**Kick-off memo: log grapple for small trailer cranes**

A forest owners' association, tendering also for several municipal forestry departments, wants a hydraulic log grapple with its own rotator and hanger. Crews load thinnings onto small trailers and now have to share larger machines. We plan 300 a year at a middle price. The tender wants one maker to answer for the whole unit, so we build the rotator too. Wear parts and seals must be standard sizes.

**Work**
- Payload 400 kg; crane jerks can double it. Rotator and hanger rated at 1 t.
- Grip area 0.08 m², opening at least 600 mm, and a firm hold on a single 70 mm log.
- Jaws shut within 1.2 s.
- Endless turning both ways at 30 rpm, with at least 250 N m.
- Free swing of at least 70° each way, in two directions.

**Limits**
- Crane pin to jaw tips: at most 1.05 m. Complete mass: at most 45 kg.
- Outdoors, −30 to +60 °C, in mud and among branches.

**What it fits**
- Crane tip 50 mm wide, bored 23 mm to be bushed for a 20 mm pin.
- Oil at 175 bar and 10 L/min from two spring-centred valve sections with 200 bar shock valves. The turning section is metered to 6 L/min. Four G1/4 pipe ends; no electricity.
- Members must be able to hang the grapple on 1 t rotators they already own: 39.5 mm shaft, with a 16 mm cross-pin hole 21 mm above its end.

**Our means**
We have CNC turning and milling, sawing, laser cutting, bending, welding and painting. Outside firms supply castings, forgings, mouldings, heat treatment, grinding, plating and hydraulic components.

The designer's answer:

## What 400 kg asks of the jaws

With the weight taken straight down, each tip carries half the payload, 1,962 N. Where the tips meet under a load they stand about 155 and 190 mm inside their pivots, and the jaws turn nearly alike. The closing moment is 1,962 × 0.345 = 680 N m, or twice that in a jerk. The hanging parts see (400 + 37.7) × 2 = 875 kg, so a 1 t rating covers them once it is proved.

## One cylinder, lying down

| Choice | Option | Verdict |
|---|---|---|
| Jaw drive | One cylinder across the head, two timing links | Chosen: low, and the jaws keep time |
| | Same cylinder upright | It is 299 mm between pins, so the jaw pivots drop some 170 mm and the height passes 1.05 m |
| | One 32 mm cylinder per jaw | Fast enough, but the jaws run unevenly without links, and seals and hose ends double |
| Turning | Direct vane motor | Chosen: endless, and jaw oil can pass through its shaft |
| | Motor with reduction gear | Adds a gear that must be sealed against mud |
| | Rotary actuator | Not endless |
| Hanging | Two crossed pins | Chosen: plain bushes, two clear swings |
| | Ball joint | No standard bush to replace |

The cylinder's base sits on the outer jaw's pivot pin and its rod pushes an 80 mm lever on the inner jaw. Links 350 mm long run from that lever to stubs on the outer jaw. The base therefore puts no moment on the outer jaw; the links do all its work.

With the tips meeting, the cylinder's lever is 76 mm, so the doubled load needs 1,360 / 0.076 = 17.9 kN. At 175 bar a 32 mm bore gives 14.1 kN and a 40 mm bore 22 kN. The stroke is 115 mm: 145 cm³, or 0.87 s at 10 L/min. A 50 mm bore would take 1.35 s. The 4 mm barrel wall sees 17.5 × 40 / 8 = 88 MPa.

## When one jaw stalls alone

Near the shut end the cylinder acts at 37.7 mm from the inner pivot and the links at 31.2 mm. If only the outer jaw meets resistance, the links carry 22 × 37.7 / 31.2 = 26.6 kN, 13.3 kN each. This sizes three things:

- **Link bars**, 6 mm thick. They are cranked to clear the inner pivot tube, so their middle lies about 8.4 mm off the line of pull. In a section 31.6 mm wide that gives 70 MPa of tension and 112 MPa of bending, together 182 MPa.
- **Outer jaw.** Its stubs overhang inward, since a pin right across would swing into the head. That twists the 8 mm tines, so each gets an 8 mm doubler from pivot to stub. I estimate 260 MPa at the pivot, to be tested.
- **Outer pivot pin.** Half the cylinder's push acts 20.5 mm from the nearest head bush: 225 N m. That is 147 MPa in a 25 mm pin and 287 MPa in a 20 mm one, before the jaw's own load. It is 25 mm; the other headed pins are 20 mm.

The outer jaw is 228 mm wide and the inner 204 mm, so the tines pass with 4 mm a side.

## Turning without twisting a hose

The two-lobed bore runs from 35.2 to 41 mm radius and is 42 mm high. Displacement is 2 × 42 × π × (41² − 35.2²) = 117 cm³ a turn, an ideal 325 N m at 175 bar. I expect 290 N m after friction.

Each dwell spans about 50°. Eight vanes stand 45° apart, so one always parts pressure from return; six, at 60°, would leave an open gap. Opposite pairs also cancel the oil's side load.

Jaw oil runs down two drillings in the shaft. Gripping oil enters sideways between two seals. Fed to the shaft's end it would press on the bearing with 703 mm² × 17.5 = 12.3 kN during every grip; only the opening oil goes there.

A 51108 thrust bearing carries the load. A shim ground for each rotator leaves 0.04 mm under the rotor and 0.02 mm over it. The shaft hangs the head on a 16 mm cross pin: 325 N m across 39.5 mm is 8.2 kN and 1 t adds 4.9 kN square to it, together 9.6 kN per shear plane, 49 MPa.

## Two crossed swings

The hanger's pins lie 120 mm apart. At 1 t each sees 4.9 kN × 12 mm a side, 76 MPa. Bush pressure is 9,810 / (2 × 15 × 20) = 16 MPa.

## What 300 a year pays for

Laser cutting needs no tooling, and a simple pattern pays for the three castings. Stamping and forging dies would not pay.

| Pieces | Material | Process and what it asks |
|---|---|---|
| Head, hanger, cross plates, link bars, pin stops | S355 | Laser; flat plates, welded in jigs |
| Tines, doublers, tip plates | Wear steel 450 HB | Laser; preheat before welding |
| Socket, pivot tubes, eyes, bosses, stubs, spacers, nipple guards, dirt ring | S355 | Turned; bush seats reamed after welding |
| Pins | 42CrMo4 | Turned, hardened, ground, zinc coated |
| Barrel, base, rod port block, rod | S355 | Turned or milled; bore honed after the ports are welded; rod chromed |
| Piston, gland | Ductile iron | Turned from cast bar |
| Rotator covers, hose guard | Ductile iron | Sand cast with draft, then machined |
| Stator | 16MnCr5 | Turned, milled, case hardened, ground |
| Rotor shaft, bearing shim | 42CrMo4 | Turned, ground; the shaft's vane slots milled |
| Vanes | Tool steel O1 | Milled, hardened, ground |
| Vane springs | Spring steel | Coiled |

Bought: ISO 3547 bushes, thrust bearing, seals, grease nipples, screws, nuts and hose fittings, all in standard sizes.

## Hoses past branches

Four DN6 hoses come down in two spiral wraps, pass under a cast guard and rise to the top cover. Above the wraps each makes a bow as slack for both swings. Two short hoses join the shaft to the cylinder. The rod-end port lies along the barrel, which keeps its hose low under the head's top plate.

## Assembly and service

1. Weld head, jaws and hanger; ream, paint and press in the bushes.
2. Build the cylinder with its rod-end hose, lay it in the head and screw in the other jaw hose.
3. Hang the links on the outer jaw and pin that jaw, head and cylinder base together. Then pin the inner jaw, and its lever to links and rod.
4. Grind the shim to the measured pocket and bearing, and close the rotator with six screws from below.
5. Drop the shaft into the socket, fit the cross pin and join the jaw hoses to the shaft, then fit hanger and supply hoses.

Undoing two jaw hoses and the cross pin's linch pins frees the grapple from its rotator. Ten nipples take a standard grease gun; guard rings protect the five on the long tubes.

## Check against the memo

| Target | Verdict |
|---|---|
| 400 kg, jerks doubled | To be tested: the cylinder gives 22 kN against 17.9 with the weight straight down on the tips, but logs also wedge the jaws apart; jaw strength likewise |
| Rotator and hanger 1 t | To be proof tested; the hanger's pins see 76 MPa, its plates and welds and the rotator's covers, screws and shaft are not worked out, and must be before release |
| Grip area 0.08 m² | Met: about 0.082 m² with the tips meeting. Tines 15 mm shorter would enclose 0.077 m² and miss by about 4 %. The 15 mm let the tips meet 16 mm lower: that adds 345 × 16 / 2 = 2,760 mm² between the lines from pivots to tips, and the deeper bowls of the tines add about 2,400 mm² |
| Opening 600 mm | Met: about 700 mm |
| Single 70 mm log | To be tested; the shut jaws should hold 60 mm, between the head and the upper curves of the tines, which the tines' length below doesn't change |
| Shut in 1.2 s | Met: 0.87 s at full flow |
| Endless turning | Met both ways: the shaft has no stop, and the jaws' oil crosses through a swivel |
| 30 rpm | 3.5 L/min plus about 2 of leakage fits 6 L/min with oil at 40 °C. Missed at 60 °C and full pressure: 4 L/min leaks, leaving about 17 rpm. We have to ask the buyer whether the turning section may be metered to 3.5 + 4 = 7.5 L/min, though oil at 40 °C would then turn the grapple at (7.5 − 2) / 0.117 = 47 rpm. Both leakages are estimates, to be measured first |
| 250 N m | To be tested; 290 expected |
| Swing 70° | Lower met, 85°; upper to be tried on the crane, whose boom ends it |
| Height 1.05 m | Met: about 950 mm with the outer jaw hanging straight |
| Mass 45 kg | Met: 33 kg budgeted; the pieces add up nearer 37.7 kg, to be weighed |
| Crane tip, pipe ends, existing rotators | Met: 51 mm fork, 20 × 23 mm bushes, G1/4 ends, 40 mm socket with a 16 mm cross-pin hole 21 mm above the shaft's end |
| −30 to +60 °C, mud, branches | To be tested; first we must choose grades of S355 and ductile iron that stay tough at −30 °C |
| Standard wear parts | Met for bushes, bearing and seals; missed for the headed pins, cross pin and link stubs, which are turned to our own lengths, for the tip plates, which are our own shape and welded in, and for the vanes, which are ground to our own size. Question to the buyer: are these acceptable as spares from us, with drawings from which other shops can make them? |
| Middle price | Not costed; parts and labour have to be priced at 300 a year |

One weak spot I don't accept: the cylinder has no holding valve of its own, so a burst hose lets the load go. A grip that outlasts its hose is missed. Before release it must get one directly on its base port, opened by pilot pressure from the rod side and with a relief valve, because the crane's shock valve then no longer protects the shut jaws. The valve's size and settings, its pilot line from the rod port and its room under the short jaw hose have to be worked out; the model below doesn't have it yet.

Weak spots I accept:
- The rotator leaks, and so yields slowly to a steady push.
- Opening hard against the stop puts 12.3 kN on the thrust bearing. With 1 t that makes 22.1 kN, against a static rating of about 60 kN.
- The stator's two high dwells are polished, not ground like the rest of its track.

design.py (build123d, millimetres) builds the pieces and their assembly, and ends with product, the parts list, where each made piece names the folder of its shop programs. Its other words: bodies: what moves as one, the first standing still; joins: how the copies of a body hold; joints: a tree, each at 0 in the pose drawn; holds_by: the pair that keeps a setting, or hand, or load; flexible: thin and springy; stops: copies that meet at the end of a range; loops: pins that close a linkage; followers: pushed along until they touch; springs: their two ends; cables: drawn only; order: each copy with the way it comes from, and how far; show: about six seconds of the product at work; stands: false if it is held, hung or bolted down; mounted: what a wall, door or bench holds; set: formed after fitting; part_of: the larger machine; in_place: wound, tied or threaded where it sits; carries: the load of its use; yearly: how many are made in a year; spec: the ratings, loads, sizes and flows of such a product; drives: what moves each axis; tools: tool points with their payload; tolerances: datums, sizes and fits that matter, by piece. Part 1 of 3:

FILE: design.py
"""Hydraulic log grapple of 0.08 m2 with its 1 t vane rotator and hanger."""

import math

from build123d import *


BASE = (Align.CENTER, Align.CENTER, Align.MIN)
HANGING = (Align.CENTER, Align.CENTER, Align.MAX)
FLIP = Rot(180, 0, 0)

# Stock, fits and threads
THICK, THIN = 8, 5  # plate
RUN = 0.05  # running clearance, taken off the shaft
END_PLAY = 0.5
SLIP = 0.3  # a tube in a laser-cut hole, before welding
LEAD = 0.5  # lead-in chamfer
CORE = {6: 5, 8: 6.8}  # tap drills
PORT_D, PORT_PITCH, PORT_CORE = 13.16, 1.337, 11.8  # G1/4, ISO 228
PORT_THREAD, PORT_DEPTH = 16, 18.5  # the tap's tip and the drill, for the 12.5 of full thread of ISO 1179-1
OIL_WAY = 5
DRILL_POINT = 0.3  # of the diameter, at 118 degrees

# Linkage, as (x, z) from the middle of the head's top face
HEAD_TOP = 566
INNER_PIVOT = (-192, -130)
OUTER_PIVOT = (153, -114)
LEVER = (33, 73)  # from the inner jaw's pivot to its lever pin
STUB = (14, -71)
LEVER_PIN = (INNER_PIVOT[0] + LEVER[0], INNER_PIVOT[1] + LEVER[1])
STUB_PIN = (OUTER_PIVOT[0] + STUB[0], OUTER_PIVOT[1] + STUB[1])

# Pins and bushes
PIN_D = 20
OUTER_PIN_D = 25  # it also takes the cylinder's push, midway between the tines
PIN_COLLAR, PIN_HEAD_H, PIN_FLAT = 5, 7, 2  # the head's rim and its flat stand that far off the shank
PIN_THREAD, PIN_PITCH, PIN_THREAD_L = 16, 2, 25
PIN_LAND, PIN_RELIEF_D, PIN_RELIEF_L = 2, 13, 3  # the land centres the washer
PIN_NECK_R = 1  # the grinding wheel's run-out
PIN_CASE, OUTER_PIN_CASE = 1.5, 2.5  # hardened depths
STOP_L, STOP_W, STOP_GAP = 28, 10, 0.3
BUSH_D, BUSH_L = 23, 15  # ISO 3547
OUTER_BUSH_D, OUTER_BUSH_L = 28, 20  # ISO 3547
TUBE_D, TUBE_BORE, EYE_D, SLEEVE_D = 32, 22, 35, 38
NIPPLE_THREAD, NIPPLE_L = 6, 5.5  # DIN 71412
COLLAR_D, COLLAR_BORE, COLLAR_H = 20, 16, 11  # the guard round a nipple; a grease gun's coupler goes in

# Head; outlines are arcs (x, z, radius) joined by tangents, hollow where the radius is negative
HEAD_W = 90
HEAD_GAP = HEAD_W - 2 * THIN
HEAD_DEPTH = 194
TOP_PLATE_L, TOP_PLATE_T = 92, 12
HEAD_OUTLINE = [(47, -4, 4), (-47, -4, 4), (-135, -28, -72), (*INNER_PIVOT, 28), (-160, 30 - HEAD_DEPTH, 30),
                (45, 60 - HEAD_DEPTH, 60), (OUTER_PIVOT[0], -118, 30), (108, -26, -54)]
BELLY_L, BELLY_T, BELLY_X, BELLY_LAND, DRAIN_D = 200, 3, -55, 4, 10
SOCKET_D, SOCKET_BORE, SOCKET_H = 50, 40, 42  # 40 mm rotator attachment
CROSS_PIN_D, CROSS_PIN_Z, CROSS_PIN_L = 16, 21, 128
LINCH_X, LINCH_HOLE = 56, 5
SPACER_D, SPACER_BORE, SPACER_L = 20, 16.5, 26

# Jaws, each measured from its own pivot
INNER_W, OUTER_W = 204, 228
INNER_GAP, OUTER_GAP = INNER_W - 2 * THICK, OUTER_W - 2 * THICK
INNER_TINE = [(*LEVER, 22), (-95, 119, -113), (29, -143, 172), (149, -185, 298), (-12, -245, 133), (-74, -368, 3),
              (-68, -363, 3), (46, -252, -151), (88, -216, -196), (8, 4, 36)]
OUTER_TINE = [(0, 0, 24), (*STUB, 29), (-48, -270, -170), (-75, -300, -200), (89, -424, 3), (95, -428, 3),
              (19, -301, 146), (-49, -249, 222), (109, 18, -86)]
WELD_LAND = 5
DOUBLER = [(x, z, radius - WELD_LAND) for x, z, radius in OUTER_TINE[:2] + OUTER_TINE[-1:]]  # inside each outer tine, which its overhung stub twists
CROSS_PLATE_W = 52
INNER_CROSS, INNER_CROSS_ANGLE = (-79, -85), 239
OUTER_CROSS, OUTER_CROSS_ANGLE = (100, -131), 301
INNER_TIP, INNER_TIP_ANGLE = (-71, -366), 306
OUTER_TIP, OUTER_TIP_ANGLE = (92, -426), 234
TIP_NOSE, TIP_CORNER, TIP_HEEL, TIP_HORN, TIP_RADIUS = 30, 27, 33, 48, 14
TIP_LAND, TIP_BEVEL = 1.5, 25
STUB_D, STUB_PROUD, STUB_PIN_L = 30, 2, 26
SPLIT_HOLE, SPLIT_FROM_END = 5, 5.5
SHIM_D, SHIM_T = 28, 2  # DIN 988

# Timing links
LINK_L = math.dist(LEVER_PIN, STUB_PIN)
LINK_ANGLE = math.degrees(math.atan2(STUB_PIN[1] - LEVER_PIN[1], STUB_PIN[0] - LEVER_PIN[0]))
LINK_W, LINK_END_W = 32, 27
LINK_T = 6  # stays straight when the jaws pry
LINK_CRANK_AT, LINK_CRANK, LINK_CRANK_R = 80, 9, 150  # clears the pivot tube when shut
LEVER_BOSS_L = 8
LINK_OUT = INNER_GAP / 2 - LEVER_BOSS_L
LINK_IN = LINK_OUT - BUSH_L - END_PLAY  # from the middle to the inner face of the bosses
STUB_SHOULDER = OUTER_W / 2 + STUB_PROUD - LINK_OUT

# Cylinder 40/20 x 115, measured along its axis from the base pin
BAR = 175
BORE, BARREL_D, ROD_D, STROKE, CLOSED = 40, 48, 20, 115, 299
DRAWN_L = math.dist(LEVER_PIN, OUTER_PIVOT)
DRAWN_OUT = DRAWN_L - CLOSED
SADDLE_RIM, BARREL_FROM, BARREL_L = 10, 24, 211  # the gland's thread lies clear of the port block's weld
BASE_SPIGOT, BASE_STOP_D, BASE_STOP = 4, 20, 46
SEAM_DEPTH, SEAM_FLANK = 3.5, 2  # each side of the V between barrel and base; the spigot backs its root
BASE_PORT_AT, ROD_PORT_AT, BARREL_PORT_D = 42, 194, 5
BOSS_D, BOSS_TOP = 22, BARREL_D / 2 + PORT_DEPTH
BLOCK_AT, BLOCK_L, BLOCK_PORT_R = 208, 26, 45  # the rod-end port lies along the barrel, so its hose end stays low under the top plate
PISTON_L, PISTON_LAND, PISTON_GROOVE_D, PISTON_GROOVE_L = 30, 4, 30, 8
ROD_THREAD, ROD_PITCH, ROD_THREAD_L, ROD_RELIEF_D, ROD_RELIEF_L = 16, 1.5, 20, 13.6, 3
PISTON_HOLE_DEPTH, PISTON_THREAD_L = 26, 23
ROD_SHOULDER = BASE_STOP + PISTON_L
ROD_GROUND = ROD_D - 2 * RUN  # leaves room for the chrome
ROD_L = CLOSED - ROD_SHOULDER - 14  # shoulder to the horns of its saddle
GLAND_THREAD, GLAND_PITCH, GLAND_THREAD_L, GLAND_RELIEF_D = 44, 1.5, 14, 41.7
GLAND_IN = BARREL_FROM + BARREL_L - ROD_SHOULDER - STROKE  # its nose ends the stroke
GLAND_NOSE_D, GLAND_NOSE_L, GLAND_FLANGE_L = 30, 8, 10
GLAND_RING_AT, GLAND_RELIEF_L = 25, 3
ROD_SEAL_D, ROD_SEAL_GROOVE, ROD_SEAL_AT, WIPER_D, WIPER_L = 26, 6, 8, 28, 5
SPANNER_HOLE, SPANNER_DEPTH, GLAND_SPANNER_R, PISTON_SPANNER_R = 4, 5, 19, 11
RING_CORD, RING_GROOVE_W, RING_GROOVE_DEPTH = 2.5, 3.3, 2
BACK_UP_W = 1.4  # on the O-ring's dry side, where it closes the gap between gland and barrel

# Rotator; heights from the shaft's lower end, which lies level with the head's top face
ROTATOR_YAW = -11
STATOR_Z, STATOR_H, STATOR_D = 123, 42, 105
COVER_Z = STATOR_Z + STATOR_H
FLANGE_D, FLANGE_T, PILOT = 134, 23, 3  # the stator is a transition fit in both pilots, and lines the covers' bores up
FLANGE_BACK = FLANGE_T - PILOT
DRAFT, CAST_R = 1.5, 3
SCREW_CIRCLE, SCREW_COUNT, SCREW_D, SCREW_HOLE = 116, 6, 8, 8.5
SCREW_L, SCREW_SINK_D, SCREW_SINK, SCREW_THREAD, SCREW_DRILLED = 65, 13.5, 8.5, 17, 20
FACE_RING_D, FACE_RING_CORD, FACE_GROOVE_W, FACE_GROOVE_DEPTH = 98, 2, 3, 1.5
DOWEL_D, DOWEL_L, DOWEL_R, DOWEL_HOLE, DOWEL_DEPTH = 8, 55, 42.5, 8.2, 7  # clocks the stator; the screws' clamp carries the torque
CONE_TOP_D, CONE_END_D, BOTTOM_DEPTH = 96, 74, 45
JOURNAL_D, SHAFT_D, SHAFT_STEP_Z = 40, 39.5, 71  # 1 t rotator shaft
BEARING_D, BEARING_H, BEARING_SEAT_L = 60, 13, 7  # 51108
POCKET_D, POCKET_DEPTH, POCKET_SEAT_L = 61, 15, 4
PLAY_BELOW, PLAY_ABOVE = 0.04, 0.02  # at the rotor's faces, unloaded; a full load sinks the bearing by 0.02
BEARING_SHIM = POCKET_DEPTH + PLAY_BELOW - BEARING_H  # ground to suit the measured pocket and bearing
ROTOR_Z, ROTOR_H = STATOR_Z + PLAY_BELOW, STATOR_H - PLAY_BELOW - PLAY_ABOVE
SHAFT_SEAL_D, SHAFT_SEAL_GROOVE, SHAFT_SEAL_AT = 50, 8, 38
V_RING_H, V_RECESS_D, V_RECESS = 7, 56, 3
DIRT_RING_D, DIRT_RING_T = 56, 2
DIRT_RING_Z = STATOR_Z - BOTTOM_DEPTH + V_RECESS - V_RING_H - DIRT_RING_T
SHAFT_PORT_Z, SHAFT_PORT_X, SPOT_FACE_D = 58, 16.5, 22
SHAFT_PORT_THREAD, SHAFT_PORT_DEPTH = 13, 15  # back to back, so flat-bottomed; a bottoming tap leaves 11 of full thread

# Vane motor, 117 cm3 a turn; angles from the rotator's front
# Each dwell is longer than the vanes' pitch, so a vane always parts pressure from return, and the rotor needn't run close to the stator.
# The vanes stand in opposite pairs, so the oil puts no side load on the shaft.
ROTOR_D, CAM_LOW, CAM_HIGH, CAM_DWELL, CAM_BLEND, CAM_CASE = 70, 35.2, 41, 25, 16, 0.8
CHANNEL_R, CHANNEL_W, CHANNEL_DEPTH, CHANNEL_FILLET, CHAMBER_PORT = 45, 4, 4, 0.5, 45
NOTCH_R, NOTCH_W, NOTCH_ARC = 39, 16, 20  # each opens a whole ramp
NOTCHES = (-CHAMBER_PORT, CHAMBER_PORT, CHAMBER_PORT + 180)
TRANSFER_R = 43  # two holes join the notches of one face to those of the other
CHAMBERS = [turn + side * CHAMBER_PORT for turn in (0, 180) for side in (-1, 1)]
KIDNEY_R, KIDNEY_ARC, KIDNEY_REACH, KIDNEY_W, KIDNEY_DEPTH = 23, 16, 36, 4, 3
VANE_COUNT, VANE_T, VANE_L, SLOT_FLOOR = 8, 6, 13, 21.5
VANE_ANGLES = [ROTATOR_YAW + (k + 0.5) * 360 / VANE_COUNT for k in range(VANE_COUNT)]
SPRING_D, SPRING_WIRE, SPRING_FREE, SPRING_COILS = 4, 0.4, 21, 14
SPRING_HOLE, SPRING_DEPTH, SPRING_HEIGHTS = 4.2, 9, (-13, 0, 13)

# Swivel for the jaws' oil, measured from the stator's top
SWIVEL_D, SWIVEL_L, SWIVEL_DEPTH, SWIVEL_LEAD, SWIVEL_CASE = 30, 52, 59, 1, 1.5
SWIVEL_GROUND = SWIVEL_D - 0.08  # runs free if the covers lie 0.06 out of line
SWIVEL_NOSE_L, SWIVEL_NOSE_ANGLE = 2.5, 20  # leads the shaft through its seals
SWIVEL_SEALS, SWIVEL_SEAL_D, SWIVEL_SEAL_W = (32, 47), 37.5, 3.2  # housings of 30 mm rotary glide rings
GLIDE_RING_D, GLIDE_RING_W, ENERGISER_CORD = 33, 3, 2.62
GALLERY_Z, GALLERY_D, GALLERY_W = sum(SWIVEL_SEALS) / 2, 36, 6
SWIVEL_HOLE, SWIVEL_HOLE_MOUTH = 4, 5.5
DUCT_X, DUCT_STEP, PLUG_D, PLUG_L, PLUG_THREAD = 6.5, 91, 8, 8, 10
SHAFT_L = COVER_Z + SWIVEL_L

# Top cover, measured from the stator's top
DOME_D, DOME_H, PORT_BOSS_D, PORT_BOSS_Y = 90, 65, 96, -8
LUG_Z, LUG_R, LUG_W, LUG_CAST_W = 95, 28, 40, 47
WING_X, WING_SHOULDER, LUG_DRAFT = 49, (38, 47), 1.2
LUG_OUTLINE = [(0, LUG_Z, LUG_R), (-WING_SHOULDER[0], WING_SHOULDER[1], 10), (0.5 - WING_X, 1, 1), (WING_X - 0.5, 1, 1), (*WING_SHOULDER, 10)]
LUG_NIPPLE_ANGLE, LUG_NIPPLE_THREAD = 20, 8
PORT_Z, PORT_FACE_R, PORT_FACE_FROM = 47, 50, 26
PORTS = (-42, -14, 14, 42)  # angles: turn left, open, shut, turn right
FEED_R, SWIVEL_WAY_SLOPE = 35, 18
SEAT_X, SEAT_W, SEAT_Z, SEAT_R = 50.5, 32, 18, 6

# Hose guard, measured from its underside
GUARD_Z, GUARD_H = 172, 18
GUARD_FOOT = [(82, 9, 5), (-82, 9, 5), (-97, -100, 14), (0, 110, 245), (97, -100, 14)]
GUARD_CROWN = [(79, 7, 5), (-79, 7, 5), (-90, -88, 10), (0, 110, 227), (90, -88, 10)]
GUARD_WINDOW = [(64, 40, 5), (-64, 40, 5), (-76, -86, 10), (0, 110, 220), (76, -86, 10)]
EAR_FROM, EAR_TO, EAR_W, EAR_H, EAR_R = 51, 84, 26, 26, 4
EAR_SEAT, EAR_SEAT_R = COVER_Z + SEAT_Z - GUARD_Z, FLANGE_D / 2 + 1
EAR_SCREW_X, EAR_SCREW_L, EAR_HOLE = 59, 30, 9

# Hanger
LOWER_PIN_Z = COVER_Z + LUG_Z
CHEEK_R, LOWER_CHEEK_L, UPPER_CHEEK_L = 27, 44, 68
BRIDGE_L, BRIDGE_W, BRIDGE_R = 76, 64, 4
UPPER_PIN_Z = LOWER_PIN_Z + LOWER_CHEEK_L + THICK + UPPER_CHEEK_L
LOWER_FORK = LUG_W + 2 * END_PLAY
LOWER_SWING = 85  # the bridge meets the lug
UPPER_FORK = 51  # takes a 50 mm crane tip

# Hoses and fittings
HOSE_D, FERRULE_D, FERRULE_L, FERRULE_SOCKET = 12, 17, 30, 20
SEAL_T, ADAPTER_AF, ADAPTER_HEX, STUD_L = 2.03, 19, 7, 11
SWIVEL_NUT_AF, SWIVEL_NUT_L, SWIVEL_NUT_GRIP, NECK_D, NECK_L = 17, 14, 9, 10, 6
NUT_SEAT = ADAPTER_HEX + STUD_L - SWIVEL_NUT_GRIP
HOSE_END_L, STUD_END_L = SWIVEL_NUT_L + NECK_L + FERRULE_L, ADAPTER_HEX + NECK_L + FERRULE_L
BEND_AT, BEND_R, BEND_FERRULE_L = 19, 12, 25
BEND_TILTS = (13, 33, -33, -13)  # each swivels toward its own side
WRAP_D, WRAP_WALL, WRAP_PITCH, WRAP_GAP = 33, 1.6, 24, 1.5
LEFT_WRAP = [(-60, -71, 169), (-73, -58, 146), (-91, -22, 134), (-97, 20, 148), (-92, 43, 195), (-84, 48, 270), (-80, 50, 340), (-76, 54, 410)]
RIGHT_WRAP = [(60, -70, 169), (73, -58, 146), (91, -22, 130), (97, 20, 145), (95, 42, 195), (97, 49, 270), (97, 51, 340), (90, 56, 410)]
CRANE_ENDS_X, CRANE_ENDS_Y, CRANE_ENDS_Z = (-52, -30, 30, 52), 215, 520
BOW_Y, BOW_Z, BOW_R = 80, 500, 55  # the supply hoses' slack for both swings, above the wraps


def polar(radius, degrees):
    return radius * math.cos(math.radians(degrees)), radius * math.sin(math.radians(degrees))


def from_front(radius, degrees):
    """A place on the rotator, by its angle from the front."""
    return polar(radius, degrees - 90)


def tangent_outline(arcs):
    """The face inside arcs (x, y, radius) that are taken anticlockwise and joined by tangents."""
    pairs = list(zip(arcs, arcs[1:] + arcs[:1]))
    headings = [math.atan2(b[1] - a[1], b[0] - a[0]) - math.asin((b[2] - a[2]) / math.dist(a[:2], b[:2])) for a, b in pairs]

    def touch(arc, heading):
        return arc[0] + arc[2] * math.sin(heading), arc[1] - arc[2] * math.cos(heading)

    with BuildSketch() as face:
        with BuildLine():
            for k, (arc, following) in enumerate(pairs):
                into, out = headings[k - 1], headings[k]
                TangentArc(touch(arc, into), touch(arc, out), tangent=(math.cos(into), math.sin(into)))
                Line(touch(arc, out), touch(following, out))
        make_face()
    return face.sketch


def rims(part, diameter, *heights):
    """The round edges of that diameter about the z axis, at those heights."""
    return [e for e in part.edges().filter_by(GeomType.CIRCLE)
            if abs(2 * e.radius - diameter) < 0.01 and any((e.arc_center - Vector(0, 0, z)).length < 0.01 for z in heights)]


def groove(floor_d, rim_d, start, width):
    """Cuts a ring groove about the z axis."""
    with BuildPart(mode=Mode.PRIVATE) as ring:
        with BuildSketch(Plane.XY.offset(start)):
            Circle(max(floor_d, rim_d) / 2)
            Circle(min(floor_d, rim_d) / 2, mode=Mode.SUBTRACT)
        extrude(amount=width)
    add(ring.part, mode=Mode.SUBTRACT)


def blind_hole(d, depth):
    """Drills down from each current location, and leaves the drill's point."""
    with BuildPart(mode=Mode.PRIVATE) as drill:
        with BuildSketch(Plane.XZ):
            Polygon((0, 0), (0, -depth - DRILL_POINT * d), (d / 2, -depth), (d / 2, 0), align=None)
        revolve(axis=Axis.Z)
    add(drill.part, mode=Mode.SUBTRACT)


def tube(outside, bore, length):
    """A length of tube, chamfered at both ends."""
    with BuildPart() as piece:
        Cylinder(outside / 2, length, align=BASE)
        Hole(bore / 2)
        chamfer(piece.edges().filter_by(GeomType.CIRCLE), LEAD)
    return piece.part


def nipple_on(place, outside, length):
    """The seat of a grease nipple, halfway along a tube on its +x side."""
    return place * Pos(outside / 2, 0, length / 2) * Rot(0, 90, 0)


def bush_tube(outside, length):
    """A tube with a bush seat at each end and a tapped hole for a grease nipple."""
    with BuildPart() as piece:
        Cylinder(outside / 2, length, align=BASE)
        Hole(TUBE_BORE / 2)
        with Locations((0, 0, 0), (0, 0, length)):
            Hole(BUSH_D / 2, BUSH_L)
        chamfer(rims(piece, outside, 0, length) + rims(piece, BUSH_D, 0, length), LEAD)
        with Locations(nipple_on(Pos(), outside, length)):
            Hole(NIPPLE_THREAD / 2, outside / 2)
    return piece.part


def outer_pin_tube(length):
    """A tube on the outer pivot pin. Its plain bore is finished, and takes both its bushes, from one end."""
    with BuildPart() as piece:
        add(tube(SLEEVE_D, OUTER_BUSH_D, length))
        with Locations(nipple_on(Pos(), SLEEVE_D, length)):
            Hole(NIPPLE_THREAD / 2, SLEEVE_D / 2)
    return piece.part


def saddle_foot(tube_d, width):
    """From a tube's axis to the horns of a saddle of that width."""
    return math.sqrt(tube_d ** 2 - width ** 2) / 2


def make_nipple_guard():
    """A ring that keeps branches off a grease nipple; z = 0 is the floor of its saddle, which suits all three sizes of tube."""
    with BuildPart() as guard:
        with Locations((0, 0, COLLAR_H)):
            Cylinder(COLLAR_D / 2, COLLAR_H + EYE_D / 2 - saddle_foot(EYE_D, COLLAR_D), align=HANGING)
            Hole(COLLAR_BORE / 2)
        chamfer(rims(guard, COLLAR_D, COLLAR_H), LEAD)
        with Locations(Plane.YZ.shift_origin((0, 0, -EYE_D / 2))):
            Hole(EYE_D / 2)
    return guard.part


# ---------------------------------------------------------------- head

def make_head_side_plate():
    with BuildPart() as plate:
        extrude(tangent_outline(HEAD_OUTLINE), THIN)
        with Locations(INNER_PIVOT):
            Hole((TUBE_D + SLIP) / 2)
        with Locations(OUTER_PIVOT):
            Hole((SLEEVE_D + SLIP) / 2)
    return plate.part


def make_head_top_plate():
    with BuildPart() as plate:
        Box(TOP_PLATE_L, HEAD_GAP, TOP_PLATE_T, align=BASE)
        Hole((SOCKET_D + SLIP) / 2)
    return plate.part


def make_belly_plate():
    with BuildPart() as plate:
        Box(BELLY_L, HEAD_GAP, BELLY_T, align=BASE)
        Hole(DRAIN_D / 2)
    return plate.part


def make_socket():
    with BuildPart() as socket:
        add(tube(SOCKET_D, SOCKET_BORE, SOCKET_H + TOP_PLATE_T))
        with Locations(Plane.YZ.shift_origin((0, 0, TOP_PLATE_T + CROSS_PIN_Z))):
            Hole(CROSS_PIN_D / 2)
    return socket.part


PIVOT_TUBE_L = INNER_GAP - 2 * END_PLAY
PIVOT_SLEEVE_L = OUTER_GAP / 2 - THICK - END_PLAY - HEAD_GAP / 2
BASE_EYE_L = HEAD_GAP - 2 * END_PLAY
ROD_EYE_L = 2 * (LINK_IN - END_PLAY)


def make_pivot_tube():
    return bush_tube(TUBE_D, PIVOT_TUBE_L)


def make_pivot_sleeve():
    return outer_pin_tube(PIVOT_SLEEVE_L)


def make_cross_pin():
    with BuildPart() as pin:
        Cylinder((CROSS_PIN_D - 4 * RUN) / 2, CROSS_PIN_L)
        chamfer(pin.edges().filter_by(GeomType.CIRCLE), 1)
        with Locations(*[Plane.YZ.shift_origin((0, 0, z)) for z in (-LINCH_X, LINCH_X)]):
            Hole(LINCH_HOLE / 2)
    return pin.part


def make_cross_pin_spacer():
    return tube(SPACER_D, SPACER_BORE, SPACER_L)


# ---------------------------------------------------------------- jaws and links

def make_inner_tine():
    with BuildPart() as tine:
        extrude(tangent_outline(INNER_TINE), THICK)
        with Locations((0, 0), LEVER):
            Hole(PIN_D / 2)
    return tine.part


def outer_jaw_plate(outline):
    with BuildPart() as plate:
        extrude(tangent_outline(outline), THICK)
        Hole(OUTER_PIN_D / 2)
        with Locations(STUB):
            Hole((STUB_D + SLIP) / 2)
    return plate.part


def make_outer_tine():
    return outer_jaw_plate(OUTER_TINE)


def make_outer_jaw_doubler():
    return outer_jaw_plate(DOUBLER)


def cross_plate(length):
    with BuildPart() as plate:
        Box(length, CROSS_PLATE_W, THIN, align=BASE)
    return plate.part


def make_inner_cross_plate():
    return cross_plate(INNER_GAP)


def make_outer_cross_plate():
    return cross_plate(OUTER_GAP)


def tip_plate_outline(length):
    """A blunt nose with cut corners, and a hollow heel whose horns run up the tines."""
    half, horn = length / 2, TIP_HORN - TIP_HEEL
    right = [(half - 4 - 1.5 * horn, -TIP_HEEL), (half - 4, -TIP_HORN), (half, -TIP_HORN), (half, TIP_NOSE - TIP_CORNER), (half - TIP_CORNER, TIP_NOSE)]
    with BuildSketch() as outline:
        Polygon(*right, *[(-x, y) for x, y in reversed(right)], align=None)
        fillet([v for v in outline.vertices() if abs(v.X) < half - horn], TIP_RADIUS)
    return outline.sketch


def tip_plate(length):
    with BuildPart() as plate:
        extrude(tip_plate_outline(length), THIN)
        with BuildSketch(Plane.YZ):  # ground bevel
            run = THIN / math.tan(math.radians(TIP_BEVEL))
            Polygon((TIP_NOSE, TIP_LAND), (TIP_NOSE, TIP_LAND + THIN), (TIP_NOSE - run, TIP_LAND + THIN), align=None)
        extrude(amount=length, both=True, mode=Mode.SUBTRACT)
    return plate.part


def make_inner_tip_plate():
    return tip_plate(INNER_GAP)


def make_outer_tip_plate():
    return tip_plate(OUTER_GAP)


def make_lever_boss():
    return tube(TUBE_D, PIN_D, LEVER_BOSS_L)


def make_link_stub():
    length = STUB_SHOULDER + STUB_PIN_L
    with BuildPart() as stub:
        Cylinder(STUB_D / 2, STUB_SHOULDER, align=BASE)
        Cylinder((PIN_D - RUN) / 2, length, align=BASE)
        chamfer(rims(stub, STUB_D, 0), STUB_PROUD)
        chamfer(rims(stub, PIN_D - RUN, length) + rims(stub, STUB_D, STUB_SHOULDER), LEAD)
        with Locations(Plane.YZ.shift_origin((0, 0, length - SPLIT_FROM_END))):
            Hole(SPLIT_HOLE / 2)
    return stub.part


def make_link_bar():
    end, waist = LINK_END_W / 2, LINK_W / 2
    with BuildPart() as bar:
        with BuildSketch() as outline:
            Polygon((EYE_D / 4, -end), (LINK_CRANK_AT, LINK_CRANK - waist), (LINK_L - LINK_CRANK_AT, -waist), (LINK_L - EYE_D / 4, -end),
                    (LINK_L - EYE_D / 4, end), (LINK_CRANK_AT, LINK_CRANK + waist), (EYE_D / 4, end), align=None)
            fillet([v for v in outline.vertices() if EYE_D < v.X < LINK_L - EYE_D], LINK_CRANK_R)
            with Locations((0, 0), (LINK_L, 0)):  # fish mouths for the bosses
                Circle(EYE_D / 2, mode=Mode.SUBTRACT)
        extrude(amount=LINK_T)
    return bar.part


def make_link_boss():
    return bush_tube(EYE_D, BUSH_L)


def headed_pin(width, d=PIN_D):
    """A pin through a fork of that width: flatted head, ground shank, threaded end."""
    shank, head_d = width + END_PLAY, d + 2 * PIN_COLLAR
    with BuildPart() as pin:
        Cylinder(head_d / 2, PIN_HEAD_H, align=HANGING)
        Cylinder((d - RUN) / 2, shank, align=BASE)
        Cylinder(PIN_THREAD / 2, shank + PIN_THREAD_L, align=BASE)
        chamfer(rims(pin, head_d, -PIN_HEAD_H), 1)
        chamfer(rims(pin, d - RUN, shank), LEAD)
        chamfer(rims(pin, PIN_THREAD, shank + PIN_THREAD_L), 1.5)
        groove(PIN_RELIEF_D, d, shank + PIN_LAND, PIN_RELIEF_L)
        with BuildSketch(Plane.XZ):
            SlotCenterPoint((d / 2 + PIN_NECK_R, PIN_NECK_R), (d / 2, PIN_NECK_R), 2 * PIN_NECK_R)
        revolve(axis=Axis.Z, mode=Mode.SUBTRACT)
        with Locations((d / 2 + PIN_FLAT, 0, 0)):
            Box(head_d, head_d, PIN_HEAD_H, align=(Align.MIN, Align.CENTER, Align.MAX), mode=Mode.SUBTRACT)
    return pin.part


def make_inner_jaw_pin():
    return headed_pin(INNER_W)


def make_outer_jaw_pin():
    return headed_pin(OUTER_W, OUTER_PIN_D)


def make_pin_stop():
    with BuildPart() as stop:
        with BuildSketch():
            RectangleRounded(STOP_W, STOP_L, 2)
        extrude(amount=THIN)
    return stop.part


# ---------------------------------------------------------------- cylinder

def weld_bevel(piece, height):
    """Bevels the end of barrel or base at that height, for the butt weld between them."""
    end = piece.faces().filter_by(Plane.XY).filter_by(lambda f: abs(f.center().Z - height) < 0.01)[0]
    chamfer(rims(piece, BARREL_D, height), SEAM_DEPTH, SEAM_FLANK, reference=end)


def make_barrel():
    with BuildPart() as barrel:
        Cylinder(BARREL_D / 2, BARREL_L, align=BASE)
        Hole(BORE / 2)
        with Locations((0, 0, BARREL_L)):
            Hole(GLAND_THREAD / 2, GLAND_THREAD_L + GLAND_RELIEF_L)
        weld_bevel(barrel, 0)
        chamfer(rims(barrel, BORE, BARREL_L - GLAND_THREAD_L - GLAND_RELIEF_L), 1.5)  # leads the seals in
        chamfer(rims(barrel, BARREL_D, BARREL_L), LEAD)
        with Locations(*[Plane.YZ.offset(BARREL_D / 2).shift_origin((BARREL_D / 2, 0, z - BARREL_FROM)) for z in (BASE_PORT_AT, ROD_PORT_AT)]):
            Hole(BARREL_PORT_D / 2, BARREL_D / 2)
    return barrel.part


def make_cylinder_base():
    with BuildPart() as base:
        with Locations((0, 0, SADDLE_RIM)):
            Cylinder(BARREL_D / 2, BARREL_FROM - SADDLE_RIM, align=BASE)
            Cylinder((BORE - 2 * RUN) / 2, BARREL_FROM + BASE_SPIGOT - SADDLE_RIM, align=BASE)
            Cylinder(BASE_STOP_D / 2, BASE_STOP - SADDLE_RIM, align=BASE)
        chamfer(rims(base, BORE - 2 * RUN, BARREL_FROM + BASE_SPIGOT) + rims(base, BASE_STOP_D, BASE_STOP), LEAD)
        weld_bevel(base, BARREL_FROM)
        with Locations(Plane.XZ):  # saddle for the eye
            Hole(SLEEVE_D / 2)
    return base.part


def make_base_eye():
    return outer_pin_tube(BASE_EYE_L)


def make_rod_eye():
    return bush_tube(EYE_D, ROD_EYE_L)


BOSS_FOOT = saddle_foot(BARREL_D, BOSS_D)


def make_port_boss():
    with BuildPart() as boss:
        with Locations((0, 0, BOSS_FOOT)):
            Cylinder(BOSS_D / 2, BOSS_TOP - BOSS_FOOT, align=BASE)
        with Locations((0, 0, BOSS_TOP)):
            Hole(PORT_CORE / 2)
            Hole(PORT_D / 2, PORT_THREAD)
        with Locations(Plane.XZ):  # saddle for the barrel
            Hole(BARREL_D / 2)
    return boss.part


def port_block_outline():
    with BuildSketch() as outline:
        SlotCenterPoint((BLOCK_PORT_R / 2, 0), (BLOCK_PORT_R, 0), BOSS_D)
        Circle(BARREL_D / 2, mode=Mode.SUBTRACT)  # saddle for the barrel
    return outline.sketch


def make_rod_port_block():
    """Its port's face lies on z = 0, and the barrel's axis is z."""
    with BuildPart() as block:
        extrude(port_block_outline(), BLOCK_L, dir=(0, 0, -1))
        with Locations((BLOCK_PORT_R, 0)):
            Hole(PORT_D / 2, PORT_THREAD)
            blind_hole(PORT_CORE, PORT_DEPTH)
        with Locations(Plane.YZ.shift_origin((0, 0, ROD_PORT_AT - BLOCK_AT))):
            Hole(BARREL_PORT_D / 2, BLOCK_PORT_R)
    return block.part


def make_piston_rod():
    with BuildPart() as rod:
        Cylinder(ROD_GROUND / 2, ROD_L, align=BASE)
        Cylinder(ROD_THREAD / 2, ROD_THREAD_L, align=HANGING)
        chamfer(rims(rod, ROD_GROUND, 0), LEAD)
        chamfer(rims(rod, ROD_THREAD, -ROD_THREAD_L), 1.2)
        groove(ROD_RELIEF_D, ROD_D, -ROD_RELIEF_L, ROD_RELIEF_L)
        with Locations(Plane.XZ.shift_origin((0, 0, CLOSED - ROD_SHOULDER))):  # saddle for the eye
            Hole(EYE_D / 2)
    return rod.part


PISTON_GROOVES = (PISTON_LAND, PISTON_L - PISTON_LAND - PISTON_GROOVE_L)


def make_piston():
    with BuildPart() as piston:
        Cylinder((BORE - 2 * RUN) / 2, PISTON_L, align=BASE)
        chamfer(piston.edges().filter_by(GeomType.CIRCLE), LEAD)
        for start in PISTON_GROOVES:
            groove(PISTON_GROOVE_D, BORE, start, PISTON_GROOVE_L)
        with Locations((0, 0, PISTON_L)):
            Hole(ROD_THREAD / 2, PISTON_THREAD_L)
            Hole((ROD_THREAD - ROD_PITCH) / 2, PISTON_HOLE_DEPTH)
        with Locations(*[Pos(side * PISTON_SPANNER_R, 0) * FLIP for side in (-1, 1)]):
            blind_hole(SPANNER_HOLE, SPANNER_DEPTH)
    return piston.part


def make_gland():
    with BuildPart() as gland:
        Cylinder(BARREL_D / 2, GLAND_FLANGE_L, align=BASE)
        Cylinder(GLAND_THREAD / 2, GLAND_THREAD_L, align=HANGING)
        Cylinder((BORE - 2 * RUN) / 2, GLAND_IN - GLAND_NOSE_L, align=HANGING)
        Cylinder(GLAND_NOSE_D / 2, GLAND_IN, align=HANGING)
        Hole(ROD_D / 2)
        with Locations((0, 0, GLAND_FLANGE_L)):
            Hole(WIPER_D / 2, WIPER_L)
            with PolarLocations(GLAND_SPANNER_R, 2):
                blind_hole(SPANNER_HOLE, SPANNER_DEPTH)
        chamfer(rims(gland, GLAND_THREAD, -GLAND_THREAD_L) + rims(gland, BARREL_D, GLAND_FLANGE_L), 1.2)
        chamfer(rims(gland, BORE - 2 * RUN, GLAND_NOSE_L - GLAND_IN) + rims(gland, WIPER_D, GLAND_FLANGE_L) + rims(gland, ROD_D, -GLAND_IN), LEAD)
        groove(GLAND_RELIEF_D, GLAND_THREAD + 1, -GLAND_RELIEF_L, GLAND_RELIEF_L)
        groove(BORE - 2 * RING_GROOVE_DEPTH, BORE, -GLAND_RING_AT, RING_GROOVE_W + BACK_UP_W)
        groove(ROD_SEAL_D, ROD_D - 1, -ROD_SEAL_AT, ROD_SEAL_GROOVE)
    return gland.part


# ---------------------------------------------------------------- rotator

SCREW_PLACES = [from_front(SCREW_CIRCLE / 2, k * 360 / SCREW_COUNT) for k in range(SCREW_COUNT)]
DOWEL_PLACE = from_front(DOWEL_R, 0)
SLOPE = math.tan(math.radians(DRAFT))


def bottom_cover_casting():
    with BuildPart() as cover:
        with BuildSketch(Plane.XZ) as section:
            Polygon((0, PILOT), (0, -BOTTOM_DEPTH), (CONE_END_D / 2, -BOTTOM_DEPTH), (CONE_TOP_D / 2, -FLANGE_BACK),
                    (FLANGE_D / 2 - SLOPE * FLANGE_T, -FLANGE_BACK), (FLANGE_D / 2, PILOT), align=None)
            fillet([v for v in section.vertices() if v.X > 0 and v.Y < 0], CAST_R)
        revolve(axis=Axis.Z)
    return cover.part


def make_bottom_cover():
    with BuildPart() as cover:
        add(bottom_cover_casting())
        Cylinder(STATOR_D / 2, PILOT, align=BASE, mode=Mode.SUBTRACT)
        Hole(POCKET_D / 2, POCKET_DEPTH - POCKET_SEAT_L)
        Hole(BEARING_D / 2, POCKET_DEPTH)  # H7
        Hole(JOURNAL_D / 2)
        chamfer(rims(cover, STATOR_D, PILOT) + rims(cover, JOURNAL_D, -POCKET_DEPTH), LEAD)
        groove(SHAFT_SEAL_D, JOURNAL_D - 1, -SHAFT_SEAL_AT, SHAFT_SEAL_GROOVE)
        groove(FACE_RING_D - FACE_GROOVE_W, FACE_RING_D + FACE_GROOVE_W, -FACE_GROOVE_DEPTH, FACE_GROOVE_DEPTH)
        with Locations((0, 0, -BOTTOM_DEPTH)):
            Hole(V_RECESS_D / 2, V_RECESS)
        with Locations(DOWEL_PLACE):
            Hole(DOWEL_HOLE / 2, DOWEL_DEPTH)
        with Locations(Plane.XY.offset(-FLANGE_BACK).rotated((180, 0, 0))):
            with Locations(*SCREW_PLACES):
                CounterBoreHole(SCREW_HOLE / 2, SCREW_SINK_D / 2, SCREW_SINK, 2 * FLANGE_T)
    return cover.part


CAM_RISE = math.degrees(math.acos((CAM_LOW - CAM_BLEND) / (CAM_HIGH - CAM_BLEND)))


def cam_bore():
    """The two-lobed bore: a low dwell at front and back, a straight ramp, a blend and a high dwell."""
    low_end, high_start = from_front(CAM_LOW, CAM_DWELL), from_front(CAM_HIGH, CAM_DWELL + CAM_RISE)
    blend_start = Vector(from_front(CAM_HIGH - CAM_BLEND, CAM_DWELL + CAM_RISE)) + Vector(from_front(CAM_BLEND, CAM_DWELL))
    with BuildSketch() as bore:
        with BuildLine():
            RadiusArc(from_front(CAM_LOW, -CAM_DWELL), low_end, -CAM_LOW)
            Line(low_end, blend_start)
            RadiusArc(blend_start, high_start, -CAM_BLEND)
            RadiusArc(high_start, (high_start[0], -high_start[1]), -CAM_HIGH)
            RadiusArc((high_start[0], -high_start[1]), (blend_start.X, -blend_start.Y), -CAM_BLEND)
            Line((blend_start.X, -blend_start.Y), (low_end[0], -low_end[1]))
            add([edge.rotate(Axis.Z, 180) for edge in edges()])
        make_face()
    return bore.sketch


def oil_channels():
    """One face of the stator: notches into three chambers, and the channel that joins two opposite ones."""
    with BuildSketch() as channels:
        SlotArc(CenterArc((0, 0), CHANNEL_R, CHAMBER_PORT - 90, 180, mode=Mode.PRIVATE), CHANNEL_W)
        for angle in NOTCHES:
            SlotArc(CenterArc((0, 0), NOTCH_R, angle - 90 - NOTCH_ARC / 2, NOTCH_ARC, mode=Mode.PRIVATE), NOTCH_W)
    return channels.sketch


def make_stator():
    with BuildPart() as channels:
        extrude(Pos(0, 0, STATOR_H / 2) * oil_channels(), CHANNEL_DEPTH, dir=(0, 0, -1))
        fillet(channels.edges().group_by(Axis.Z)[0], CHANNEL_FILLET)
    with BuildPart() as stator:
        Cylinder(STATOR_D / 2, STATOR_H)
        chamfer(stator.edges().filter_by(GeomType.CIRCLE), LEAD)
        extrude(cam_bore(), STATOR_H, both=True, mode=Mode.SUBTRACT)
        add([Rot(0, flip, 0) * channels.part for flip in (0, 180)], mode=Mode.SUBTRACT)  # alike either way up
        with Locations(*[from_front(TRANSFER_R, angle) for angle in NOTCHES[:2]]):
            Hole(CHANNEL_W / 2)
        with Locations(DOWEL_PLACE):
            Hole(DOWEL_D / 2)
    return stator.part


def make_rotor_shaft():
    with BuildPart() as shaft:
        Cylinder(SHAFT_D / 2, SHAFT_STEP_Z, align=BASE)
        with Locations((0, 0, SHAFT_STEP_Z)):
            Cylinder((JOURNAL_D - RUN) / 2, ROTOR_Z - SHAFT_STEP_Z, align=BASE)
        with Locations((0, 0, ROTOR_Z)):
            Cylinder(ROTOR_D / 2, ROTOR_H, align=BASE)
            Cylinder(JOURNAL_D / 2, BEARING_SEAT_L, align=HANGING)  # j6
        Cylinder(SWIVEL_GROUND / 2, SHAFT_L, align=BASE)
        chamfer(rims(shaft, SHAFT_D, 0), 1)
        chamfer(rims(shaft, SWIVEL_GROUND, SHAFT_L), SWIVEL_NOSE_L * math.tan(math.radians(SWIVEL_NOSE_ANGLE)), SWIVEL_NOSE_L,
                reference=shaft.faces().sort_by(Axis.Z)[-1])
        with Locations(*[Rot(0, 0, angle) * Pos(SLOT_FLOOR, 0, STATOR_Z) for angle in VANE_ANGLES]):
            Box(ROTOR_D, VANE_T, STATOR_H, align=(Align.MIN, Align.CENTER, Align.MIN), mode=Mode.SUBTRACT)
        with Locations(Plane.YZ.shift_origin((0, 0, CROSS_PIN_Z))):
            Hole(CROSS_PIN_D / 2)
        with Locations(*[Pos(side * SHAFT_PORT_X, 0, SHAFT_PORT_Z) * Rot(0, side * 90, 0) for side in (-1, 1)]):
            CounterBoreHole(PORT_CORE / 2, SPOT_FACE_D / 2, 0, SHAFT_PORT_DEPTH)
            Hole(PORT_D / 2, SHAFT_PORT_THREAD)
        with Locations((-DUCT_X, 0, SHAFT_L), (DUCT_X, 0, SHAFT_L)):  # oil ducts
            blind_hole(CORE[PLUG_D], DUCT_STEP)
            blind_hole(OIL_WAY, SHAFT_L - SHAFT_PORT_Z)
        with Locations((DUCT_X, 0, SHAFT_L)):  # the grip's duct is plugged, and fed from the gallery, so its pressure puts no thrust on the bearing
            Hole(PLUG_D / 2, PLUG_THREAD)
        with Locations(Pos(SWIVEL_D / 2, 0, COVER_Z + GALLERY_Z) * Rot(0, 90, 0)):  # its mouth is broken, as a seal passes over it
            CounterSinkHole(SWIVEL_HOLE / 2, SWIVEL_HOLE_MOUTH / 2, SWIVEL_D / 2 - DUCT_X, 90)
    return shaft.part


def make_bearing_shim():
    bore = JOURNAL_D + 2 * RUN
    with BuildPart() as shim:
        add(flat_ring(bore, BEARING_D, BEARING_SHIM))
        chamfer(rims(shim, bore, BEARING_SHIM), LEAD)  # toward the rotor, to clear the round corner of its ground shoulder
    return shim.part


def make_vane():
    """Its heel lies on z = 0 and its round nose points up."""
    with BuildPart() as vane:
        Box(ROTOR_H, VANE_T, VANE_L - VANE_T / 2, align=BASE)
        with Locations((0, 0, VANE_L - VANE_T / 2)):
            Cylinder(VANE_T / 2, ROTOR_H, rotation=(0, 90, 0))
        Box(2 * ROTOR_H, VANE_T - RUN, 4 * VANE_L, mode=Mode.INTERSECT)  # ground flanks
        with Locations(*[(x, 0) for x in SPRING_HEIGHTS]):
            Hole(SPRING_HOLE / 2, SPRING_DEPTH)
    return vane.part


def vane_lift(angle):
    """How far the vane at that angle stands off its slot's floor; each is on a low or on a high dwell."""
    off_low = abs((angle - ROTATOR_YAW) % 180 - 90)
    return (CAM_LOW if off_low < CAM_DWELL else CAM_HIGH) - VANE_L - SLOT_FLOOR


LONG_SPRING, SHORT_SPRING = (SPRING_DEPTH + vane_lift(VANE_ANGLES[k]) for k in (0, 1))


def vane_spring(length):
    with BuildPart() as spring:
        Cylinder(SPRING_D / 2, length, align=BASE)
        Hole(SPRING_D / 2 - SPRING_WIRE)
    return spring.part


def make_vane_spring_out():
    return vane_spring(LONG_SPRING)


def make_vane_spring_in():
    return vane_spring(SHORT_SPRING)


def port_place(angle, height=PORT_Z):
    """On the port's face: z points out of it and x down."""
    return Rot(0, 0, angle - 90) * Pos(PORT_FACE_R, 0, height) * Rot(0, 90, 0)


def swivel_way(angle, side, into_d):
    """The mouth and the depth of a slanting drilling, through the middle of a port into a room of that diameter."""
    middle = Pos(0, 0, PORT_DEPTH / 2)
    mouth = port_place(angle) * middle.inverse() * Rot(0, side * SWIVEL_WAY_SLOPE, 0) * middle
    return mouth, round((PORT_FACE_R - into_d / 2 + 1) / math.cos(math.radians(SWIVEL_WAY_SLOPE)))


SWIVEL_WAYS = [swivel_way(PORTS[1], 1, SWIVEL_D), swivel_way(PORTS[2], -1, GALLERY_D)]
LUG_NIPPLE = Pos(0, 0, LUG_Z) * Rot(0, LUG_NIPPLE_ANGLE - 90, 0) * Pos(0, 0, LUG_R)


def top_cover_casting():
    with BuildPart() as lug:
        extrude(Plane.XZ * tangent_outline(LUG_OUTLINE), LUG_CAST_W, both=True)
        with BuildSketch(Plane.YZ):
            Trapezoid(LUG_CAST_W + 1, LUG_Z + LUG_R + 1, 90 - LUG_DRAFT, align=(Align.CENTER, Align.MIN))
        extrude(amount=FLANGE_D, both=True, mode=Mode.INTERSECT)
    with BuildPart() as dome:
        with BuildSketch(Plane.XY.offset(FLANGE_BACK)):
            add(tangent_outline([(0, 0, DOME_D / 2), (0, PORT_BOSS_Y, PORT_BOSS_D / 2)]))
        extrude(amount=DOME_H - FLANGE_BACK, taper=DRAFT)
        fillet(dome.edges().group_by(Axis.Z)[-1], CAST_R)
    with BuildPart() as cover:
        with Locations((0, 0, -PILOT)):
            Cone(FLANGE_D / 2, FLANGE_D / 2 - SLOPE * FLANGE_T, FLANGE_T, align=BASE)
        fillet(cover.edges().group_by(Axis.Z)[-1], CAST_R)
        add([dome.part, lug.part])
        foot = cover.faces().filter_by(Plane.XY).filter_by(lambda f: abs(f.center().Z - FLANGE_BACK) < 0.01)[0]
        fillet(foot.inner_wires()[0].edges(), CAST_R)
    return cover.part


def kidneys():
    """On each ramp, the room behind a vane is open to the chamber before it: the vane is balanced, and its springs can lift it.
    On the dwells that room is shut, and the oil in it holds the vane out. The bearing's shim closes the slots from below."""
    with BuildSketch() as grooves:
        for angle in CHAMBERS:
            SlotArc(CenterArc((0, 0), KIDNEY_R, angle - 90 - KIDNEY_ARC / 2, KIDNEY_ARC, mode=Mode.PRIVATE), KIDNEY_W)
            SlotCenterPoint(from_front((KIDNEY_R + KIDNEY_REACH) / 2 + KIDNEY_W / 8, angle), from_front(KIDNEY_REACH, angle), KIDNEY_W)
    return grooves.sketch


def make_top_cover():
    with BuildPart() as cover:
        add(top_cover_casting())
        for side in (-1, 1):  # the lug's cheeks, and the seats of the guard
            with Locations((0, side * (LUG_W + FLANGE_D) / 2, DOME_H)):
                Box(FLANGE_D, FLANGE_D, LUG_Z, align=BASE, mode=Mode.SUBTRACT)
            with BuildSketch(Plane.XY.offset(SEAT_Z)):
                with Locations((side * (SEAT_X + SEAT_W), 0)):
                    RectangleRounded(2 * SEAT_W, SEAT_W, SEAT_R)
            extrude(amount=DOME_H, mode=Mode.SUBTRACT)
        for angle in PORTS:
            with Locations(port_place(angle, PORT_FACE_FROM)):
                Box(DOME_H, DOME_D, FLANGE_T, align=(Align.MAX, Align.CENTER, Align.MIN), mode=Mode.SUBTRACT)
            with Locations(port_place(angle)):
                Hole(PORT_D / 2, PORT_THREAD)
                blind_hole(PORT_CORE, PORT_DEPTH)
        for mouth, depth in SWIVEL_WAYS:  # up to the swivel's end, and down to its gallery
            with Locations(mouth):
                blind_hole(OIL_WAY, depth)
        with Locations(*[Pos(from_front(FEED_R, angle)) * FLIP for angle in PORTS[::3]]):  # to the vane chambers
            blind_hole(OIL_WAY, PORT_Z)
        Cylinder(STATOR_D / 2, PILOT, align=HANGING, mode=Mode.SUBTRACT)
        Hole(SWIVEL_D / 2, SWIVEL_DEPTH)
        chamfer(rims(cover, STATOR_D, -PILOT), LEAD)
        chamfer(rims(cover, SWIVEL_D, 0), SWIVEL_LEAD)
        groove(GALLERY_D, SWIVEL_D - 1, GALLERY_Z - GALLERY_W / 2, GALLERY_W)
        for z in SWIVEL_SEALS:
            groove(SWIVEL_SEAL_D, SWIVEL_D - 1, z - SWIVEL_SEAL_W / 2, SWIVEL_SEAL_W)
        groove(FACE_RING_D - FACE_GROOVE_W, FACE_RING_D + FACE_GROOVE_W, 0, FACE_GROOVE_DEPTH)
        extrude(kidneys(), KIDNEY_DEPTH, dir=(0, 0, 1), mode=Mode.SUBTRACT)
        with Locations(DOWEL_PLACE):
            Hole(DOWEL_HOLE / 2, DOWEL_DEPTH)
        with Locations(*[(x, y, -PILOT) for x, y in SCREW_PLACES]):
            Hole(SCREW_D / 2, SCREW_THREAD)
            Hole(CORE[SCREW_D] / 2, SCREW_DRILLED)
        with Locations((-EAR_SCREW_X, 0), (EAR_SCREW_X, 0)):
            Hole(SCREW_D / 2, FLANGE_T)
        with Locations(Plane.XZ.shift_origin((0, 0, LUG_Z))):
            Hole(BUSH_D / 2)
        with Locations(LUG_NIPPLE):
            Hole(NIPPLE_THREAD / 2, LUG_NIPPLE_THREAD)
            blind_hole(CORE[NIPPLE_THREAD], LUG_R)
    return cover.part


def guard_casting(stock=0):
    with BuildPart() as guard:
        loft([tangent_outline(GUARD_FOOT), Pos(0, 0, GUARD_H) * tangent_outline(GUARD_CROWN)], ruled=True)
        extrude(tangent_outline(GUARD_WINDOW), GUARD_H, taper=-2 * DRAFT, mode=Mode.SUBTRACT)
        with BuildSketch():
            with GridLocations(EAR_FROM + EAR_TO, 0, 2, 1):
                RectangleRounded(EAR_TO - EAR_FROM, EAR_W, EAR_R)
        extrude(amount=EAR_H + stock, taper=DRAFT)
    return guard.part


def make_hose_guard():
    with BuildPart() as guard:
        add(guard_casting())
        Cylinder(EAR_SEAT_R, EAR_SEAT, align=BASE, mode=Mode.SUBTRACT)
        with Locations((-EAR_SCREW_X, 0, EAR_H), (EAR_SCREW_X, 0, EAR_H)):
            Hole(EAR_HOLE / 2)
    return guard.part


def make_dirt_ring():
    with BuildPart() as ring:
        Cylinder(DIRT_RING_D / 2, DIRT_RING_T, align=BASE)
        Hole((JOURNAL_D - 2 * RUN) / 2)
    return ring.part


# ---------------------------------------------------------------- hanger

def cheek(length):
    with BuildPart() as plate:
        with BuildSketch():
            Circle(CHEEK_R)
            Rectangle(2 * CHEEK_R, length, align=(Align.CENTER, Align.MIN))
        extrude(amount=THICK)
        Hole(PIN_D / 2)
    return plate.part


def make_lower_cheek():
    return cheek(LOWER_CHEEK_L)


def make_upper_cheek():
    return cheek(UPPER_CHEEK_L)


def make_hanger_bridge():
    with BuildPart() as bridge:
        with BuildSketch():
            RectangleRounded(BRIDGE_L, BRIDGE_W, BRIDGE_R)
        extrude(amount=THICK)
    return bridge.part


def make_rotator_pin():
    return headed_pin(LOWER_FORK + 2 * THICK)

def make_crane_pin():
    return headed_pin(UPPER_FORK + 2 * THICK)


# ---------------------------------------------------------------- bought parts

WASHER_T = 3


def flat_ring(bore, outside, thickness):
    with BuildPart() as ring:
        Cylinder(outside / 2, thickness, align=BASE)
        Hole(bore / 2)
    return ring.part


def turned(*corners):
    """A ring from its half section, as (radius, z)."""
    with BuildPart() as ring:
        with BuildSketch(Plane.XZ):
            Polygon(*corners, align=None)
        revolve(axis=Axis.Z)
    return ring.part


def o_ring(bore, cord):
    with BuildPart() as ring:
        Torus((bore + cord) / 2, cord / 2)
    return ring.part


def u_cup(bore, outside, height):
    """The heel lies on z = 0; the lips open toward the pressure, and are drawn a tenth of the section into what they press on."""
    r, w = bore / 2, (outside - bore) / 2
    shape = [(0.5, 0.55), (0.3, 1), (0.12, 1), (-0.1, 0.82), (0.05, 0.4), (0.02, 0.06), (0.07, 0),
             (0.93, 0), (0.98, 0.06), (0.95, 0.4), (1.1, 0.82), (0.88, 1), (0.7, 1)]
    return turned(*[(r + across * w, up * height) for across, up in shape])


def cap_screw(length):
    with BuildPart() as screw:
        Cylinder(6.5, 8, align=BASE)
        Cylinder(SCREW_D / 2, length, align=HANGING)
        chamfer(rims(screw, 13, 8) + rims(screw, SCREW_D, -length), 0.6)
        with BuildSketch(Plane.XY.offset(8)):
            RegularPolygon(3, 6, major_radius=False)
        extrude(amount=-4.4, mode=Mode.SUBTRACT)
    return screw.part


def make_duct_plug():
    with BuildPart() as plug:
        Cylinder(PLUG_D / 2, PLUG_L, align=HANGING)
        chamfer(rims(plug, PLUG_D, -PLUG_L), 0.6)
        with BuildSketch():
            RegularPolygon(2, 6, major_radius=False)
        extrude(amount=-3.1, mode=Mode.SUBTRACT)
    return plug.part


def make_lock_nut():
    with BuildPart() as nut:
        with BuildSketch():
            RegularPolygon(12, 6, major_radius=False)
        extrude(amount=14.8)
        add(turned((0, 0), (12, 0), (14, 1.5), (14, 13.3), (12, 14.8), (0, 14.8)), mode=Mode.INTERSECT)
        with Locations((0, 0, 14.8)):
            Cylinder(11.3, 4.8, align=BASE)
        fillet(rims(nut, 22.6, 19.6), 1.7)
        Hole(PIN_THREAD / 2)
    return nut.part


def make_spring_washer():
    with BuildPart() as washer:
        add(flat_ring(8.1, 12.7, 2))
        with Locations(Location((6, 0, 1), (30, 0, 0))):
            Box(8, 0.4, 8, mode=Mode.SUBTRACT)
    return washer.part


def make_dowel():
    with BuildPart() as dowel:
        Cylinder(DOWEL_D / 2, DOWEL_L, align=BASE)
        chamfer(dowel.edges().filter_by(GeomType.CIRCLE), DOWEL_D / 10)
    return dowel.part


def wrapped_bush(bore, outside, length):
    with BuildPart() as bush:
        add(flat_ring(bore, outside, length))
        chamfer(bush.edges().filter_by(GeomType.CIRCLE), 0.3)
        with Locations(nipple_on(Pos(), outside, length)):
            Hole(2, outside / 2)  # grease hole
    return bush.part


def make_grease_nipple():
    with BuildPart() as nipple:
        Cylinder(NIPPLE_THREAD / 2, NIPPLE_L, align=HANGING)
        chamfer(rims(nipple, NIPPLE_THREAD, -NIPPLE_L), 0.6)
        with BuildSketch():
            RegularPolygon(3.5, 6, major_radius=False, rotation=30)
        extrude(amount=3)
        add(turned((0, 3), (3, 3), (2.45, 4.4), (2.45, 5.8), (3.25, 6.8), (3.25, 7.9), (1.6, 10.5), (0, 10.5)))
        with Locations((0, 0, 10.5)):
            Hole(1, 0.5)
        with Locations((0, 0, 9.6)):  # the ball that closes it
            Sphere(0.9)
        with Locations((0, 0, -NIPPLE_L)):
            Hole(1.25, NIPPLE_L + 3)
    return nipple.part


SPLIT_D, SPLIT_L, SPLIT_LONGER, SPLIT_EYE_W, SPLIT_EYE_H, SPLIT_OPEN = 4.5, 32, 4, 9, 10, 60


def make_split_pin():
    """The eye seats on z = 0; the legs run down through the stub and are bent apart along x."""
    gap, turn = 0.01 * SPLIT_D, math.radians(SPLIT_OPEN)
    r, h = (SPLIT_EYE_W - SPLIT_D) / 2 + gap, SPLIT_EYE_H - SPLIT_EYE_W / 2
    r_foot = (h * h + gap * gap - r * r) / (2 * (r - gap))
    x, z = (r_foot + gap) * r / (r_foot + r), r_foot * h / (r_foot + r)
    with BuildPart() as pin:
        for side, length in ((1, SPLIT_L + SPLIT_LONGER), (-1, SPLIT_L)):
            with BuildSketch() as section:  # half-round wire
                Circle(SPLIT_D / 2)
                with Locations((side * (gap - SPLIT_D), 0)):
                    Rectangle(2 * SPLIT_D, 2 * SPLIT_D, mode=Mode.SUBTRACT)
            x_bent, z_bent = side * (gap + SPLIT_D - SPLIT_D * math.cos(turn)), -PIN_D - SPLIT_D * math.sin(turn)
            tail = length - PIN_D - SPLIT_D * turn
            with BuildLine(Plane.XZ) as leg:
                Line((side * gap, 0), (side * gap, -PIN_D))
                TangentArc((side * gap, -PIN_D), (x_bent, z_bent), tangent=(0, -1))
                Line((x_bent, z_bent), (x_bent + side * tail * math.sin(turn), z_bent - tail * math.cos(turn)))
            sweep(section.sketch, path=leg.line)
        with BuildLine(Plane.XZ) as eye:
            foot = TangentArc((-gap, 0), (-x, z), tangent=(0, 1))
            crown = TangentArc((-x, z), (x, z), tangent=foot % 1)
            TangentArc((x, z), (gap, 0), tangent=crown % 1)
        sweep(section.sketch, path=eye.line)
    return pin.part


LINCH_D, LINCH_L, LINCH_HEAD_D, LINCH_HEAD_H, LINCH_HINGE, LINCH_RING_D, LINCH_WIRE = 4.5, 22, 8.5, 11, 8.5, 28, 1.6


def make_linch_pin():
    with BuildPart() as pin:
        Cylinder(LINCH_HEAD_D / 2, LINCH_HEAD_H, align=BASE)
        Cylinder(LINCH_D / 2, LINCH_L, align=HANGING)
        fillet(rims(pin, LINCH_HEAD_D, LINCH_HEAD_H), 2)
        chamfer(rims(pin, LINCH_D, -LINCH_L), 1.2)
        with Locations(Plane.YZ.shift_origin((0, 0, LINCH_HINGE))):
            Hole(LINCH_WIRE / 2 + 0.15)
    return pin.part
